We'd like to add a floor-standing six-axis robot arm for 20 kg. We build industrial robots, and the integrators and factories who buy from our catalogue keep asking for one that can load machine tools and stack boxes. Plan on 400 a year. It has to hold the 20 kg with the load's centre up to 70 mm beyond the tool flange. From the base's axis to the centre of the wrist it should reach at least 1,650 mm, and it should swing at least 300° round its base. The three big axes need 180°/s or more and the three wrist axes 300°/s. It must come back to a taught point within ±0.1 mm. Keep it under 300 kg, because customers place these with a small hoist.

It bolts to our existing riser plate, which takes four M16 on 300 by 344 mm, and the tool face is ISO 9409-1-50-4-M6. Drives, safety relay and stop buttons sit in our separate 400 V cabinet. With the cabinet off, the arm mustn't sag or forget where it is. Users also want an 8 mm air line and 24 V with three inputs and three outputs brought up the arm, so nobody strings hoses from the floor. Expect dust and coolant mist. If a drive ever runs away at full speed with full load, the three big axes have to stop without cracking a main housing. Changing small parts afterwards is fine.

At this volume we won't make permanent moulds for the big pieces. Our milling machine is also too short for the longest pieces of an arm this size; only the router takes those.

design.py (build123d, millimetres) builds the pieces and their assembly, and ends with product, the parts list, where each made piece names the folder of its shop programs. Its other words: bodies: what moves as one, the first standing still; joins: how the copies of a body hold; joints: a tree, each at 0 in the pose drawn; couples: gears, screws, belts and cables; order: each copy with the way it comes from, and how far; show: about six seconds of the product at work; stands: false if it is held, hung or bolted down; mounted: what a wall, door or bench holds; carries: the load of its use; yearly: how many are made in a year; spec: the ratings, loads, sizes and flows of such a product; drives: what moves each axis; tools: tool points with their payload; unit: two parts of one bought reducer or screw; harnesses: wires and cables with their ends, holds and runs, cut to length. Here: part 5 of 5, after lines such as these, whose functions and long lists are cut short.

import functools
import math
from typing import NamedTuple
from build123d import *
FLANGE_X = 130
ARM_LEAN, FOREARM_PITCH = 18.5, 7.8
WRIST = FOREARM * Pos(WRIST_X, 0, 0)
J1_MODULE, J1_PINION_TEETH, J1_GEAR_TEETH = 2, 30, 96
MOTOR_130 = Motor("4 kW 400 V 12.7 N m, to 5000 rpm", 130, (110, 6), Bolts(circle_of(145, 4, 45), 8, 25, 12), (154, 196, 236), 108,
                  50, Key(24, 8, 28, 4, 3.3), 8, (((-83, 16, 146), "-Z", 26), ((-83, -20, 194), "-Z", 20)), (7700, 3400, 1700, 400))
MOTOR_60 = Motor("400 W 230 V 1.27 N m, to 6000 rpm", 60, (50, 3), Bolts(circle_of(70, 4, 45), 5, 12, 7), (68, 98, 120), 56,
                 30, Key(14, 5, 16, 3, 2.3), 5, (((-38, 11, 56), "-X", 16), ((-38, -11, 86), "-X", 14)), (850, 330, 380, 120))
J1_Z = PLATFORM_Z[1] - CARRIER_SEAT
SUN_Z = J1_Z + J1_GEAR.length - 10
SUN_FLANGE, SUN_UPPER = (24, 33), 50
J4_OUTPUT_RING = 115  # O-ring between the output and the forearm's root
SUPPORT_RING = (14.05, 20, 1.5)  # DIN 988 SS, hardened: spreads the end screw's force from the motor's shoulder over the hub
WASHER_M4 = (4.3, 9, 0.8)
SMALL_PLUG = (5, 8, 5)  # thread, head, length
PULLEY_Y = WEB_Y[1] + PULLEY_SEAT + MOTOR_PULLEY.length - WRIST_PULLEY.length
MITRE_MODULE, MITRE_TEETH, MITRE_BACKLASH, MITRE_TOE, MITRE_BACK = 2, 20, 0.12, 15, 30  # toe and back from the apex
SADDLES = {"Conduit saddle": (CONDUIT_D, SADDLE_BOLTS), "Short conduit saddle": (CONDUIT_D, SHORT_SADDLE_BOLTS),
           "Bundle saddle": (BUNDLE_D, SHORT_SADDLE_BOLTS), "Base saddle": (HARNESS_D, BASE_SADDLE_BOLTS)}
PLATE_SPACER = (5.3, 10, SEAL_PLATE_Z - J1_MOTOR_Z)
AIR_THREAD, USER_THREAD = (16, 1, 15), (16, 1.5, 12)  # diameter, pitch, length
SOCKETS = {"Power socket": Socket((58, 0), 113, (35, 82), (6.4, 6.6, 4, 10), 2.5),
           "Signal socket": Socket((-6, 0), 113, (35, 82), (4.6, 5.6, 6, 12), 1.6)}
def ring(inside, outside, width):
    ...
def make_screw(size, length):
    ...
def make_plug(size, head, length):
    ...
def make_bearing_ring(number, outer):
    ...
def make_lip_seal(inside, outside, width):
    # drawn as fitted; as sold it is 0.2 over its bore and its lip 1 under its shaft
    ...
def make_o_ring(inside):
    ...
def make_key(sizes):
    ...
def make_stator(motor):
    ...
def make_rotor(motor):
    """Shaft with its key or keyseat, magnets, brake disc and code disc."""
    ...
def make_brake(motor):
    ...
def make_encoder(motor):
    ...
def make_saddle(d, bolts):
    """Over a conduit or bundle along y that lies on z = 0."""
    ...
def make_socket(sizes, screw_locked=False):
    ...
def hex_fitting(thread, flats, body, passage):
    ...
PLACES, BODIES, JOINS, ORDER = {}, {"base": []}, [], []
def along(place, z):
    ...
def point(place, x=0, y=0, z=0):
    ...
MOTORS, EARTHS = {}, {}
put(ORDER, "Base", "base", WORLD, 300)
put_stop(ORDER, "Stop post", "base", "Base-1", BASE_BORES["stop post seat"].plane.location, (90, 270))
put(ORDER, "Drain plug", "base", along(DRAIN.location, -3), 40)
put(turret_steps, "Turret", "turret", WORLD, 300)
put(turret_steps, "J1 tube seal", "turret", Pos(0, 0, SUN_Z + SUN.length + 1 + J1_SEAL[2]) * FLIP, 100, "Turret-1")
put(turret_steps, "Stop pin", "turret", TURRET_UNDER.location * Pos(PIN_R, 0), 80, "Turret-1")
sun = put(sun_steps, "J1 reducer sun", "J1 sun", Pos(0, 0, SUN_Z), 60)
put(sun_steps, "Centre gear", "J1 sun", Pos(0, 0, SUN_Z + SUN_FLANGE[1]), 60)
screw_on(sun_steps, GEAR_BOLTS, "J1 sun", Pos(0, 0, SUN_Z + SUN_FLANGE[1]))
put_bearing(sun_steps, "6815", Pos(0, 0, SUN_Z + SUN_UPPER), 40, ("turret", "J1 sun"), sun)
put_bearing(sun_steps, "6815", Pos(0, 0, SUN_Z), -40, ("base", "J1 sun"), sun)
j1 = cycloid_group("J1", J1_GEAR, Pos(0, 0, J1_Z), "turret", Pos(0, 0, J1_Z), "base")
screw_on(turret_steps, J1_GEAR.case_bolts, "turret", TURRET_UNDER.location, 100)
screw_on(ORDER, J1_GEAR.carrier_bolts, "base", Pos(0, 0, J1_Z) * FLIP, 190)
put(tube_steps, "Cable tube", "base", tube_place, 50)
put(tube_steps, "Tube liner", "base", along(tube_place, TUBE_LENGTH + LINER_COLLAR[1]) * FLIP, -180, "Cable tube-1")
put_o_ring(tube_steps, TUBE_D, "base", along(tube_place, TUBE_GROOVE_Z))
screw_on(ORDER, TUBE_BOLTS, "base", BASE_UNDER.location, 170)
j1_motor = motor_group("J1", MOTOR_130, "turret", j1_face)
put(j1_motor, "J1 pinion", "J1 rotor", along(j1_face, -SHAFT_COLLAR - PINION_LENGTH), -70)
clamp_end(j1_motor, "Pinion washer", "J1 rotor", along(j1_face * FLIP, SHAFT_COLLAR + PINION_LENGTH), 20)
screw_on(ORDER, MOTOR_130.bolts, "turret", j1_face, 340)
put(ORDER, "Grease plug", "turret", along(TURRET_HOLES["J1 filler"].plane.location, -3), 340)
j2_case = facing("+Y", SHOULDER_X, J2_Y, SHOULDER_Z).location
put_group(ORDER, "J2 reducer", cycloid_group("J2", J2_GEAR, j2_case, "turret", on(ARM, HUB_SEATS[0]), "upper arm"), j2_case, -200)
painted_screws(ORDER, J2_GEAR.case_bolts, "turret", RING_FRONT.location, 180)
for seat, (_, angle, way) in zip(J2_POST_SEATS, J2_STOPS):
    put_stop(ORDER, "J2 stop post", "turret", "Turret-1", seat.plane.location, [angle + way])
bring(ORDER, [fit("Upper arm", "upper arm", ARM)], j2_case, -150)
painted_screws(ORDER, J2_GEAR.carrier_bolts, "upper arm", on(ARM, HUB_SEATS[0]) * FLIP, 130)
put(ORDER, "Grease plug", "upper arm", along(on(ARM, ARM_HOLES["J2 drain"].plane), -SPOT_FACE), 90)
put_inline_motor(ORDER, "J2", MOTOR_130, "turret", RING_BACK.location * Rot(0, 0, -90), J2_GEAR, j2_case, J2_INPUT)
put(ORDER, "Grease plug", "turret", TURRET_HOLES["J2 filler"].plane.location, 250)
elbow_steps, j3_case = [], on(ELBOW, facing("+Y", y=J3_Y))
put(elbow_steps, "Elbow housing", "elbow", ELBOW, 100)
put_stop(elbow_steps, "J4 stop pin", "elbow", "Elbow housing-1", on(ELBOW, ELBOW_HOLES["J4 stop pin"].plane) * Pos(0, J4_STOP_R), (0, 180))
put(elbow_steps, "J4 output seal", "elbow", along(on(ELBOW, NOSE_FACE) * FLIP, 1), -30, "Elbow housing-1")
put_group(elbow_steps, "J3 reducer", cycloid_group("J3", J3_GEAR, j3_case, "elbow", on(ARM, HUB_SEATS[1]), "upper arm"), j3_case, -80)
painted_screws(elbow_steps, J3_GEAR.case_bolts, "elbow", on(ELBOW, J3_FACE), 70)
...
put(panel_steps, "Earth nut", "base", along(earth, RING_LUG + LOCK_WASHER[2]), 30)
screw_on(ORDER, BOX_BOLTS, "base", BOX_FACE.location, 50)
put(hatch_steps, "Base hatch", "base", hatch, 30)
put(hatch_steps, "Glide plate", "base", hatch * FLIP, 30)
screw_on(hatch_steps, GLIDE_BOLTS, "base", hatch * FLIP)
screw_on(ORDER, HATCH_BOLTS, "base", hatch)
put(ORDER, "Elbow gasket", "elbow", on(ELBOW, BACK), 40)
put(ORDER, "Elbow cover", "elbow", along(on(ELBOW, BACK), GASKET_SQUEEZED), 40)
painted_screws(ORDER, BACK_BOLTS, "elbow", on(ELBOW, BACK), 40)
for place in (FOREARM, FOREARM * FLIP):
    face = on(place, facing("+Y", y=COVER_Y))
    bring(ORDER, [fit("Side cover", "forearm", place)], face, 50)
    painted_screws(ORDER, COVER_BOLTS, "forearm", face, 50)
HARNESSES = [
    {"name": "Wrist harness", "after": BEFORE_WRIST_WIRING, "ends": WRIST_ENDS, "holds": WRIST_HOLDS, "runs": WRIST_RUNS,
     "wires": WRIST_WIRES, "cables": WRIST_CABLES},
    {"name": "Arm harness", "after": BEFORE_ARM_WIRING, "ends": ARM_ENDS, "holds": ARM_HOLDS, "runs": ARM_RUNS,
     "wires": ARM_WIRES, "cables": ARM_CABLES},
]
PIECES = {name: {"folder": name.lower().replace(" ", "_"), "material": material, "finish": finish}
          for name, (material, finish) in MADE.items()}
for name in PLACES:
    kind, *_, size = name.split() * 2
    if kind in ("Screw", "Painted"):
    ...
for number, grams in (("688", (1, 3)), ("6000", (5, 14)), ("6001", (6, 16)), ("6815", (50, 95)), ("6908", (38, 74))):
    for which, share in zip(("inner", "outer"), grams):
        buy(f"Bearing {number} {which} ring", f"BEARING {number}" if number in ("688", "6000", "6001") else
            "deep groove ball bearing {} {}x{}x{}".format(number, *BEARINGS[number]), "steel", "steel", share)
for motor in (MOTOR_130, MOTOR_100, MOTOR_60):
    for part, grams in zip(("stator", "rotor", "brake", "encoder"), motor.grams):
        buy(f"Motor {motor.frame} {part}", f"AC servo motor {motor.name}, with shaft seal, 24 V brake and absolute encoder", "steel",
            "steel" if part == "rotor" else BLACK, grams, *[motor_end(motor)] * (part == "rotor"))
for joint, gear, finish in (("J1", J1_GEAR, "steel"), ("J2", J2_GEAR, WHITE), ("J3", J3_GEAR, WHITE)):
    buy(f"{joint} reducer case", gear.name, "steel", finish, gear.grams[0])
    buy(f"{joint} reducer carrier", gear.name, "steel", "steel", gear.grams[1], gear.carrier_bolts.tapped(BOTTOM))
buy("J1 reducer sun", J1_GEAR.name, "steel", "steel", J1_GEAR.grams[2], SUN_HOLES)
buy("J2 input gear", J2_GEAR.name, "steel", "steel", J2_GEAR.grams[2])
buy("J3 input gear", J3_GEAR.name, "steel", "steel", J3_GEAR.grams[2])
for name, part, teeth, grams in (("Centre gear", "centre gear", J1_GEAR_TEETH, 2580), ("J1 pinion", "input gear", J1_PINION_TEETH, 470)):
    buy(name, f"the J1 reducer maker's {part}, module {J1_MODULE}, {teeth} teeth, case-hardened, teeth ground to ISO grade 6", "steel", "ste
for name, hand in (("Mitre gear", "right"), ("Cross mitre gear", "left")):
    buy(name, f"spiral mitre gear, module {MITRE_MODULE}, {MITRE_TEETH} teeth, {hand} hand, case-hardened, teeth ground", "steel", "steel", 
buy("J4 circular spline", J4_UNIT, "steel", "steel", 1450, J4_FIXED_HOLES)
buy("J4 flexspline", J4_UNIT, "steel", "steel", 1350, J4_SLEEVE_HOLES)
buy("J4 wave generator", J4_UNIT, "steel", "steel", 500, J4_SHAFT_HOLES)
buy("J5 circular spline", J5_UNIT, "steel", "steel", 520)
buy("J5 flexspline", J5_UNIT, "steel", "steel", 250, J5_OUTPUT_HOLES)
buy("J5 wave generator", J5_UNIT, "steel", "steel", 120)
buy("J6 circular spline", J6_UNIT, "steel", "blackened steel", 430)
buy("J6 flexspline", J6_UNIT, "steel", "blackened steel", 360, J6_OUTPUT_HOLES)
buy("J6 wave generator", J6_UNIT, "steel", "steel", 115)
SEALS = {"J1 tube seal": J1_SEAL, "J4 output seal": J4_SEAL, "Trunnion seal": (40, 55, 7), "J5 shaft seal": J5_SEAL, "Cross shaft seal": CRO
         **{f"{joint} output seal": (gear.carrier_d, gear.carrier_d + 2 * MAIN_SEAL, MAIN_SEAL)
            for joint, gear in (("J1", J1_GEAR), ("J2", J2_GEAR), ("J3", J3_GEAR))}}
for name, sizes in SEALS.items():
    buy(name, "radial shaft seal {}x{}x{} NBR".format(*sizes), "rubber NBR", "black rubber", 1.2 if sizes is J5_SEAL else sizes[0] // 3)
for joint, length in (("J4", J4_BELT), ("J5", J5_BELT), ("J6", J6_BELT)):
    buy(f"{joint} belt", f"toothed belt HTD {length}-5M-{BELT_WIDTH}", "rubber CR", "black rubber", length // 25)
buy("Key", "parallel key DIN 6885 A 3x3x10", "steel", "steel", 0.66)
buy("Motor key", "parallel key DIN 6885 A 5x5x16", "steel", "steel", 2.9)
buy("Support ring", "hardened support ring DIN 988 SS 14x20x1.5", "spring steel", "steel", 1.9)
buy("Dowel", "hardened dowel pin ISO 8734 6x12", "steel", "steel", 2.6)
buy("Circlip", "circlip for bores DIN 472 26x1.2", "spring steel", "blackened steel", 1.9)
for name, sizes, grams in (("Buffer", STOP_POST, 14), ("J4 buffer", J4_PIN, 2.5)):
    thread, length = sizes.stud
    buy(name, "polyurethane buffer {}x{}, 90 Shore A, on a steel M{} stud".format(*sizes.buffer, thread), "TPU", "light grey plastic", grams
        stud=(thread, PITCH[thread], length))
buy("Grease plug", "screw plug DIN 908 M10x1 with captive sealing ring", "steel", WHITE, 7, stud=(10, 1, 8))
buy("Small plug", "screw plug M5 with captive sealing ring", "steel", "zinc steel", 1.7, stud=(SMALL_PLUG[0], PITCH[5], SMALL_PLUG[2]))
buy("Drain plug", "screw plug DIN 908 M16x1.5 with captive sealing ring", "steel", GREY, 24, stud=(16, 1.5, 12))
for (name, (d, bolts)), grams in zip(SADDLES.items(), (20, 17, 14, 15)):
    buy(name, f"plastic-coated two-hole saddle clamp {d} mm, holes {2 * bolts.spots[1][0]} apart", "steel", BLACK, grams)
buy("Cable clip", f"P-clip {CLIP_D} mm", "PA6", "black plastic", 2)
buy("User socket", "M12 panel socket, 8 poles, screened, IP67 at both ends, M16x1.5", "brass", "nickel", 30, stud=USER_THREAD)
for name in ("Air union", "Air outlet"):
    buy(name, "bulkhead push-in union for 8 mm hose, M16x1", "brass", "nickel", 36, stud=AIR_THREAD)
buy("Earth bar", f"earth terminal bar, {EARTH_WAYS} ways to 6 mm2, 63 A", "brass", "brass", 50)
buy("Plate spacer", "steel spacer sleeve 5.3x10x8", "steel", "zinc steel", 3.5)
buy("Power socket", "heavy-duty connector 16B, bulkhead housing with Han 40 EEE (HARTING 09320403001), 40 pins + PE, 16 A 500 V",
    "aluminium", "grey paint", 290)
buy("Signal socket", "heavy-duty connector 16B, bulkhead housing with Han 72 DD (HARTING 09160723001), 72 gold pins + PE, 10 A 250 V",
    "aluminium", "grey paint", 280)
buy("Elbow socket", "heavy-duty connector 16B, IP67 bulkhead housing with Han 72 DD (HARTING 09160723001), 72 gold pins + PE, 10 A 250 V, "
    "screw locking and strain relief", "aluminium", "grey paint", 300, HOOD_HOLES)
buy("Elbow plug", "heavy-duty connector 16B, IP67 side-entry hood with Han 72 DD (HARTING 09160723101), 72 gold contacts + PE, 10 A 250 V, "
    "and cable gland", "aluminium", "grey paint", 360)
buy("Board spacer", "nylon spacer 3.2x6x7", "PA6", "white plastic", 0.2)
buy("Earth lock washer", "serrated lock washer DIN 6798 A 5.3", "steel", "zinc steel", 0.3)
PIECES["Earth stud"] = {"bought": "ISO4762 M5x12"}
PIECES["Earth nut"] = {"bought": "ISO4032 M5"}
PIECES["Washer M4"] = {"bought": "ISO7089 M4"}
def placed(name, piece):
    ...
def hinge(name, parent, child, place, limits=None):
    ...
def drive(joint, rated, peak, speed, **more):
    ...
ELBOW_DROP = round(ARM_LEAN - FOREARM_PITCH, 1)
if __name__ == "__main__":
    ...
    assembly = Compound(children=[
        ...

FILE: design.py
        *placed("Motor 130 brake", make_brake(MOTOR_130)),  # Motor 130 brake
        *placed("Motor 130 encoder", make_encoder(MOTOR_130)),  # Motor 130 encoder
        *placed("Motor 130 rotor", make_rotor(MOTOR_130)),  # Motor 130 rotor
        *placed("Motor 130 stator", make_stator(MOTOR_130)),  # Motor 130 stator
        *placed("Motor key", make_key(MOTOR_60.key)),  # Motor key
        *placed("Plate spacer", ring(*PLATE_SPACER)),  # Plate spacer
        *placed("Power socket", make_socket(SOCKETS["Power socket"])),  # Power socket
        *placed("Short conduit saddle", make_saddle(*SADDLES["Short conduit saddle"])),  # Short conduit saddle
        *placed("Signal socket", make_socket(SOCKETS["Signal socket"])),  # Signal socket
        *placed("Small plug", make_plug(*SMALL_PLUG)),  # Small plug
        *placed("Support ring", ring(*SUPPORT_RING)),  # Support ring
        *placed("Trunnion seal", make_lip_seal(*SEALS["Trunnion seal"])),  # Trunnion seal
        *placed("User socket", hex_fitting(USER_THREAD, 19, (14, 16), 7)),  # User socket
        *placed("Washer M4", ring(*WASHER_M4)),  # Washer M4
        *placed("Bearing 688 inner ring", make_bearing_ring("688", outer=False)),  # Bearing 688 inner ring
        *placed("Bearing 688 outer ring", make_bearing_ring("688", outer=True)),  # Bearing 688 outer ring
        *placed("Bearing 6000 inner ring", make_bearing_ring("6000", outer=False)),  # Bearing 6000 inner ring
        *placed("Bearing 6000 outer ring", make_bearing_ring("6000", outer=True)),  # Bearing 6000 outer ring
        *placed("Bearing 6001 inner ring", make_bearing_ring("6001", outer=False)),  # Bearing 6001 inner ring
        *placed("Bearing 6001 outer ring", make_bearing_ring("6001", outer=True)),  # Bearing 6001 outer ring
        *placed("Bearing 6815 inner ring", make_bearing_ring("6815", outer=False)),  # Bearing 6815 inner ring
        *placed("Bearing 6815 outer ring", make_bearing_ring("6815", outer=True)),  # Bearing 6815 outer ring
        *placed("Bearing 6908 inner ring", make_bearing_ring("6908", outer=False)),  # Bearing 6908 inner ring
        *placed("Bearing 6908 outer ring", make_bearing_ring("6908", outer=True)),  # Bearing 6908 outer ring
        *placed("O-ring 43", make_o_ring(43)),  # O-ring 43
        *placed("O-ring 62", make_o_ring(62)),  # O-ring 62
        *placed("O-ring 67", make_o_ring(67)),  # O-ring 67
        *placed("O-ring 69", make_o_ring(69)),  # O-ring 69
        *placed("O-ring 92", make_o_ring(92)),  # O-ring 92
        *placed("O-ring 100", make_o_ring(100)),  # O-ring 100
        *placed("O-ring 107", make_o_ring(107)),  # O-ring 107
        *placed("O-ring 115", make_o_ring(J4_OUTPUT_RING)),  # O-ring 115
        *placed("O-ring 137", make_o_ring(137)),  # O-ring 137
        *placed("O-ring 196", make_o_ring(196)),  # O-ring 196
        *placed("O-ring 213", make_o_ring(213)),  # O-ring 213
        *placed("Painted screw M3x12", make_screw(3, 12)),  # Painted screw M3x12
        *placed("Painted screw M4x12", make_screw(4, 12)),  # Painted screw M4x12
        *placed("Painted screw M4x20", make_screw(4, 20)),  # Painted screw M4x20
        *placed("Painted screw M6x20", make_screw(6, 20)),  # Painted screw M6x20
        *placed("Painted screw M8x30", make_screw(8, 30)),  # Painted screw M8x30
        *placed("Painted screw M10x35", make_screw(10, 35)),  # Painted screw M10x35
        *placed("Screw M3x6", make_screw(3, 6)),  # Screw M3x6
        *placed("Screw M3x8", make_screw(3, 8)),  # Screw M3x8
        *placed("Screw M3x12", make_screw(3, 12)),  # Screw M3x12
        *placed("Screw M3x16", make_screw(3, 16)),  # Screw M3x16
        *placed("Screw M4x8", make_screw(4, 8)),  # Screw M4x8
        *placed("Screw M4x10", make_screw(4, 10)),  # Screw M4x10
        *placed("Screw M4x12", make_screw(4, 12)),  # Screw M4x12
        *placed("Screw M4x16", make_screw(4, 16)),  # Screw M4x16
        *placed("Screw M4x20", make_screw(4, 20)),  # Screw M4x20
        *placed("Screw M5x8", make_screw(5, 8)),  # Screw M5x8
        *placed("Screw M5x10", make_screw(5, 10)),  # Screw M5x10
        *placed("Screw M5x12", make_screw(5, 12)),  # Screw M5x12
        *placed("Screw M5x20", make_screw(5, 20)),  # Screw M5x20
        *placed("Screw M5x25", make_screw(5, 25)),  # Screw M5x25
        *placed("Screw M5x35", make_screw(5, 35)),  # Screw M5x35
        *placed("Screw M6x16", make_screw(6, 16)),  # Screw M6x16
        *placed("Screw M6x80", make_screw(6, 80)),  # Screw M6x80
        *placed("Screw M8x20", make_screw(8, 20)),  # Screw M8x20
        *placed("Screw M8x25", make_screw(8, 25)),  # Screw M8x25
        *placed("Screw M8x35", make_screw(8, 35)),  # Screw M8x35
        *placed("Screw M10x40", make_screw(10, 40)),  # Screw M10x40
        *placed("Screw M12x35", make_screw(12, 35)),  # Screw M12x35
    ])

product = {
    "name": "Six-axis handling robot, 20 kg",
    "yearly": 400,
    "pieces": PIECES,
    "bodies": BODIES,
    "joins": JOINS,

    "joints": [
        hinge("J1", "base", "turret", Pos(0, 0, J1_Z + 40), [-167, 167]),
        hinge("J2", "turret", "upper arm", along(j2_case, 40), [ARM_LEAN - 92, ARM_LEAN + 150]),
        hinge("J3", "upper arm", "elbow", along(j3_case, 30), [-110 - ELBOW_DROP, 85 - ELBOW_DROP]),
        hinge("J4", "elbow", "forearm", along(j4_place, 32), [-150, 150]),
        hinge("J5", "forearm", "wrist", FAR, [-110, 110]),
        hinge("J6", "wrist", "flange", j6_place, [-360, 360]),
        hinge("J1 sun", "turret", "J1 sun", Pos(0, 0, SUN_Z + SUN_UPPER)),
        hinge("J4 input", "elbow", "J4 input", j4_place),
        hinge("J5 input", "forearm", "J5 input", along(FAR, -PULLEY_Y)),
        hinge("J6 input", "wrist", "J6 input", along(OUTWARD, MITRE_BACK)),
        hinge("J6 cross shaft", "wrist", "J6 cross shaft", along(FAR, MITRE_BACK)),
        *[hinge(f"{joint} rotor", body, f"{joint} rotor", MOTORS[joint][1])
          for joint, body in (("J1", "turret"), ("J2", "turret"), ("J3", "elbow"), ("J4", "elbow"), ("J5", "forearm"), ("J6", "forearm"))],
    ],
    "couples": [
        {"follows": "J1 sun", "drive": "J1", "ratio": -36.75, "between": ["J1 reducer sun-1", "J1 reducer carrier-1"], "unit": True},
        {"follows": "J1 rotor", "drive": "J1 sun", "ratio": -J1_GEAR_TEETH / J1_PINION_TEETH, "between": ["J1 pinion-1", "Centre gear-1"]},
        {"follows": "J2 rotor", "drive": "J2", "ratio": 129, "between": ["J2 input gear-1", "J2 reducer carrier-1"], "unit": True},
        {"follows": "J3 rotor", "drive": "J3", "ratio": -121, "between": ["J3 input gear-1", "J3 reducer carrier-1"], "unit": True},
        {"follows": "J4 input", "drive": "J4", "ratio": -50, "between": ["J4 wave generator-1", "J4 flexspline-1"], "unit": True},
        {"follows": "J4 rotor", "drive": "J4 input", "between": ["Motor pulley-3", "J4 pulley-1"], "belt": "J4 belt-1"},
        {"follows": "J5 input", "drive": "J5", "ratio": -80, "between": ["J5 wave generator-1", "J5 flexspline-1"], "unit": True},
        {"follows": "J5 rotor", "drive": "J5 input", "between": ["Motor pulley-1", "J5 pulley-1"], "belt": "J5 belt-1"},
        {"follows": "J6 input", "drive": "J6", "ratio": -50, "between": ["J6 wave generator-1", "J6 flexspline-1"], "unit": True},
        {"follows": "J6 cross shaft", "drive": "J6 input", "ratio": -1, "between": ["Cross mitre gear-1", "Mitre gear-1"]},
        # the cross shaft lies on the J5 axis, so this motor also turns 0.88 degrees for each degree of J5
        {"follows": "J6 rotor", "drive": "J6 cross shaft", "between": ["Motor pulley-2", "Wrist pulley-1"], "belt": "J6 belt-1"},
    ],
    # motor torque x ratio x efficiency (0.8 cycloidal, 0.7 strain wave), or the reducer's rating where that is less;
    "drives": [drive("J1", 980, 2450, 223), drive("J2", 1225, 3060, 223), drive("J3", 410, 1030, 214),
               drive("J4", 70, 210, 375), drive("J5", 44, 96, 412), drive("J6", 33, 73, 600, **{"with": "J5"})],
    # the rated load has its centre up to 80 mm beyond the flange, which J5 holds at its rated torque
    "tools": [{"on": "Tool flange-1", "at": point(WRIST, FLANGE_X), "payload_kg": 20}],
    "carries": [{"on": ["Tool flange-1"], "newtons": 200}],
    "harnesses": HARNESSES,
    "order": ORDER,
    "show": [
        {"move": {"J1": -50, "J2": 55, "J3": -15, "J5": 58, "J6": -90}, "seconds": 1.4},
        {"move": {"J1": -20, "J2": 20, "J3": -15, "J5": 93, "J6": 0}, "seconds": 0.9},
        {"move": {"J1": 120, "J2": 50, "J3": -20, "J5": 68, "J6": 270}, "seconds": 1.6},
        {"move": {"J1": 50, "J2": 15, "J3": -30, "J4": 120, "J5": -60, "J6": 90}, "seconds": 1.2},
        {"move": {"J1": 0, "J2": 0, "J3": 0, "J4": 0, "J5": 0, "J6": 0}, "seconds": 1.1},
    ],
    "stands": False,
    "mounted": ["Base-1"],
    "spec": {"grams": 260000, "mates": [["Tool flange-1", "PCD 50"]]},
}
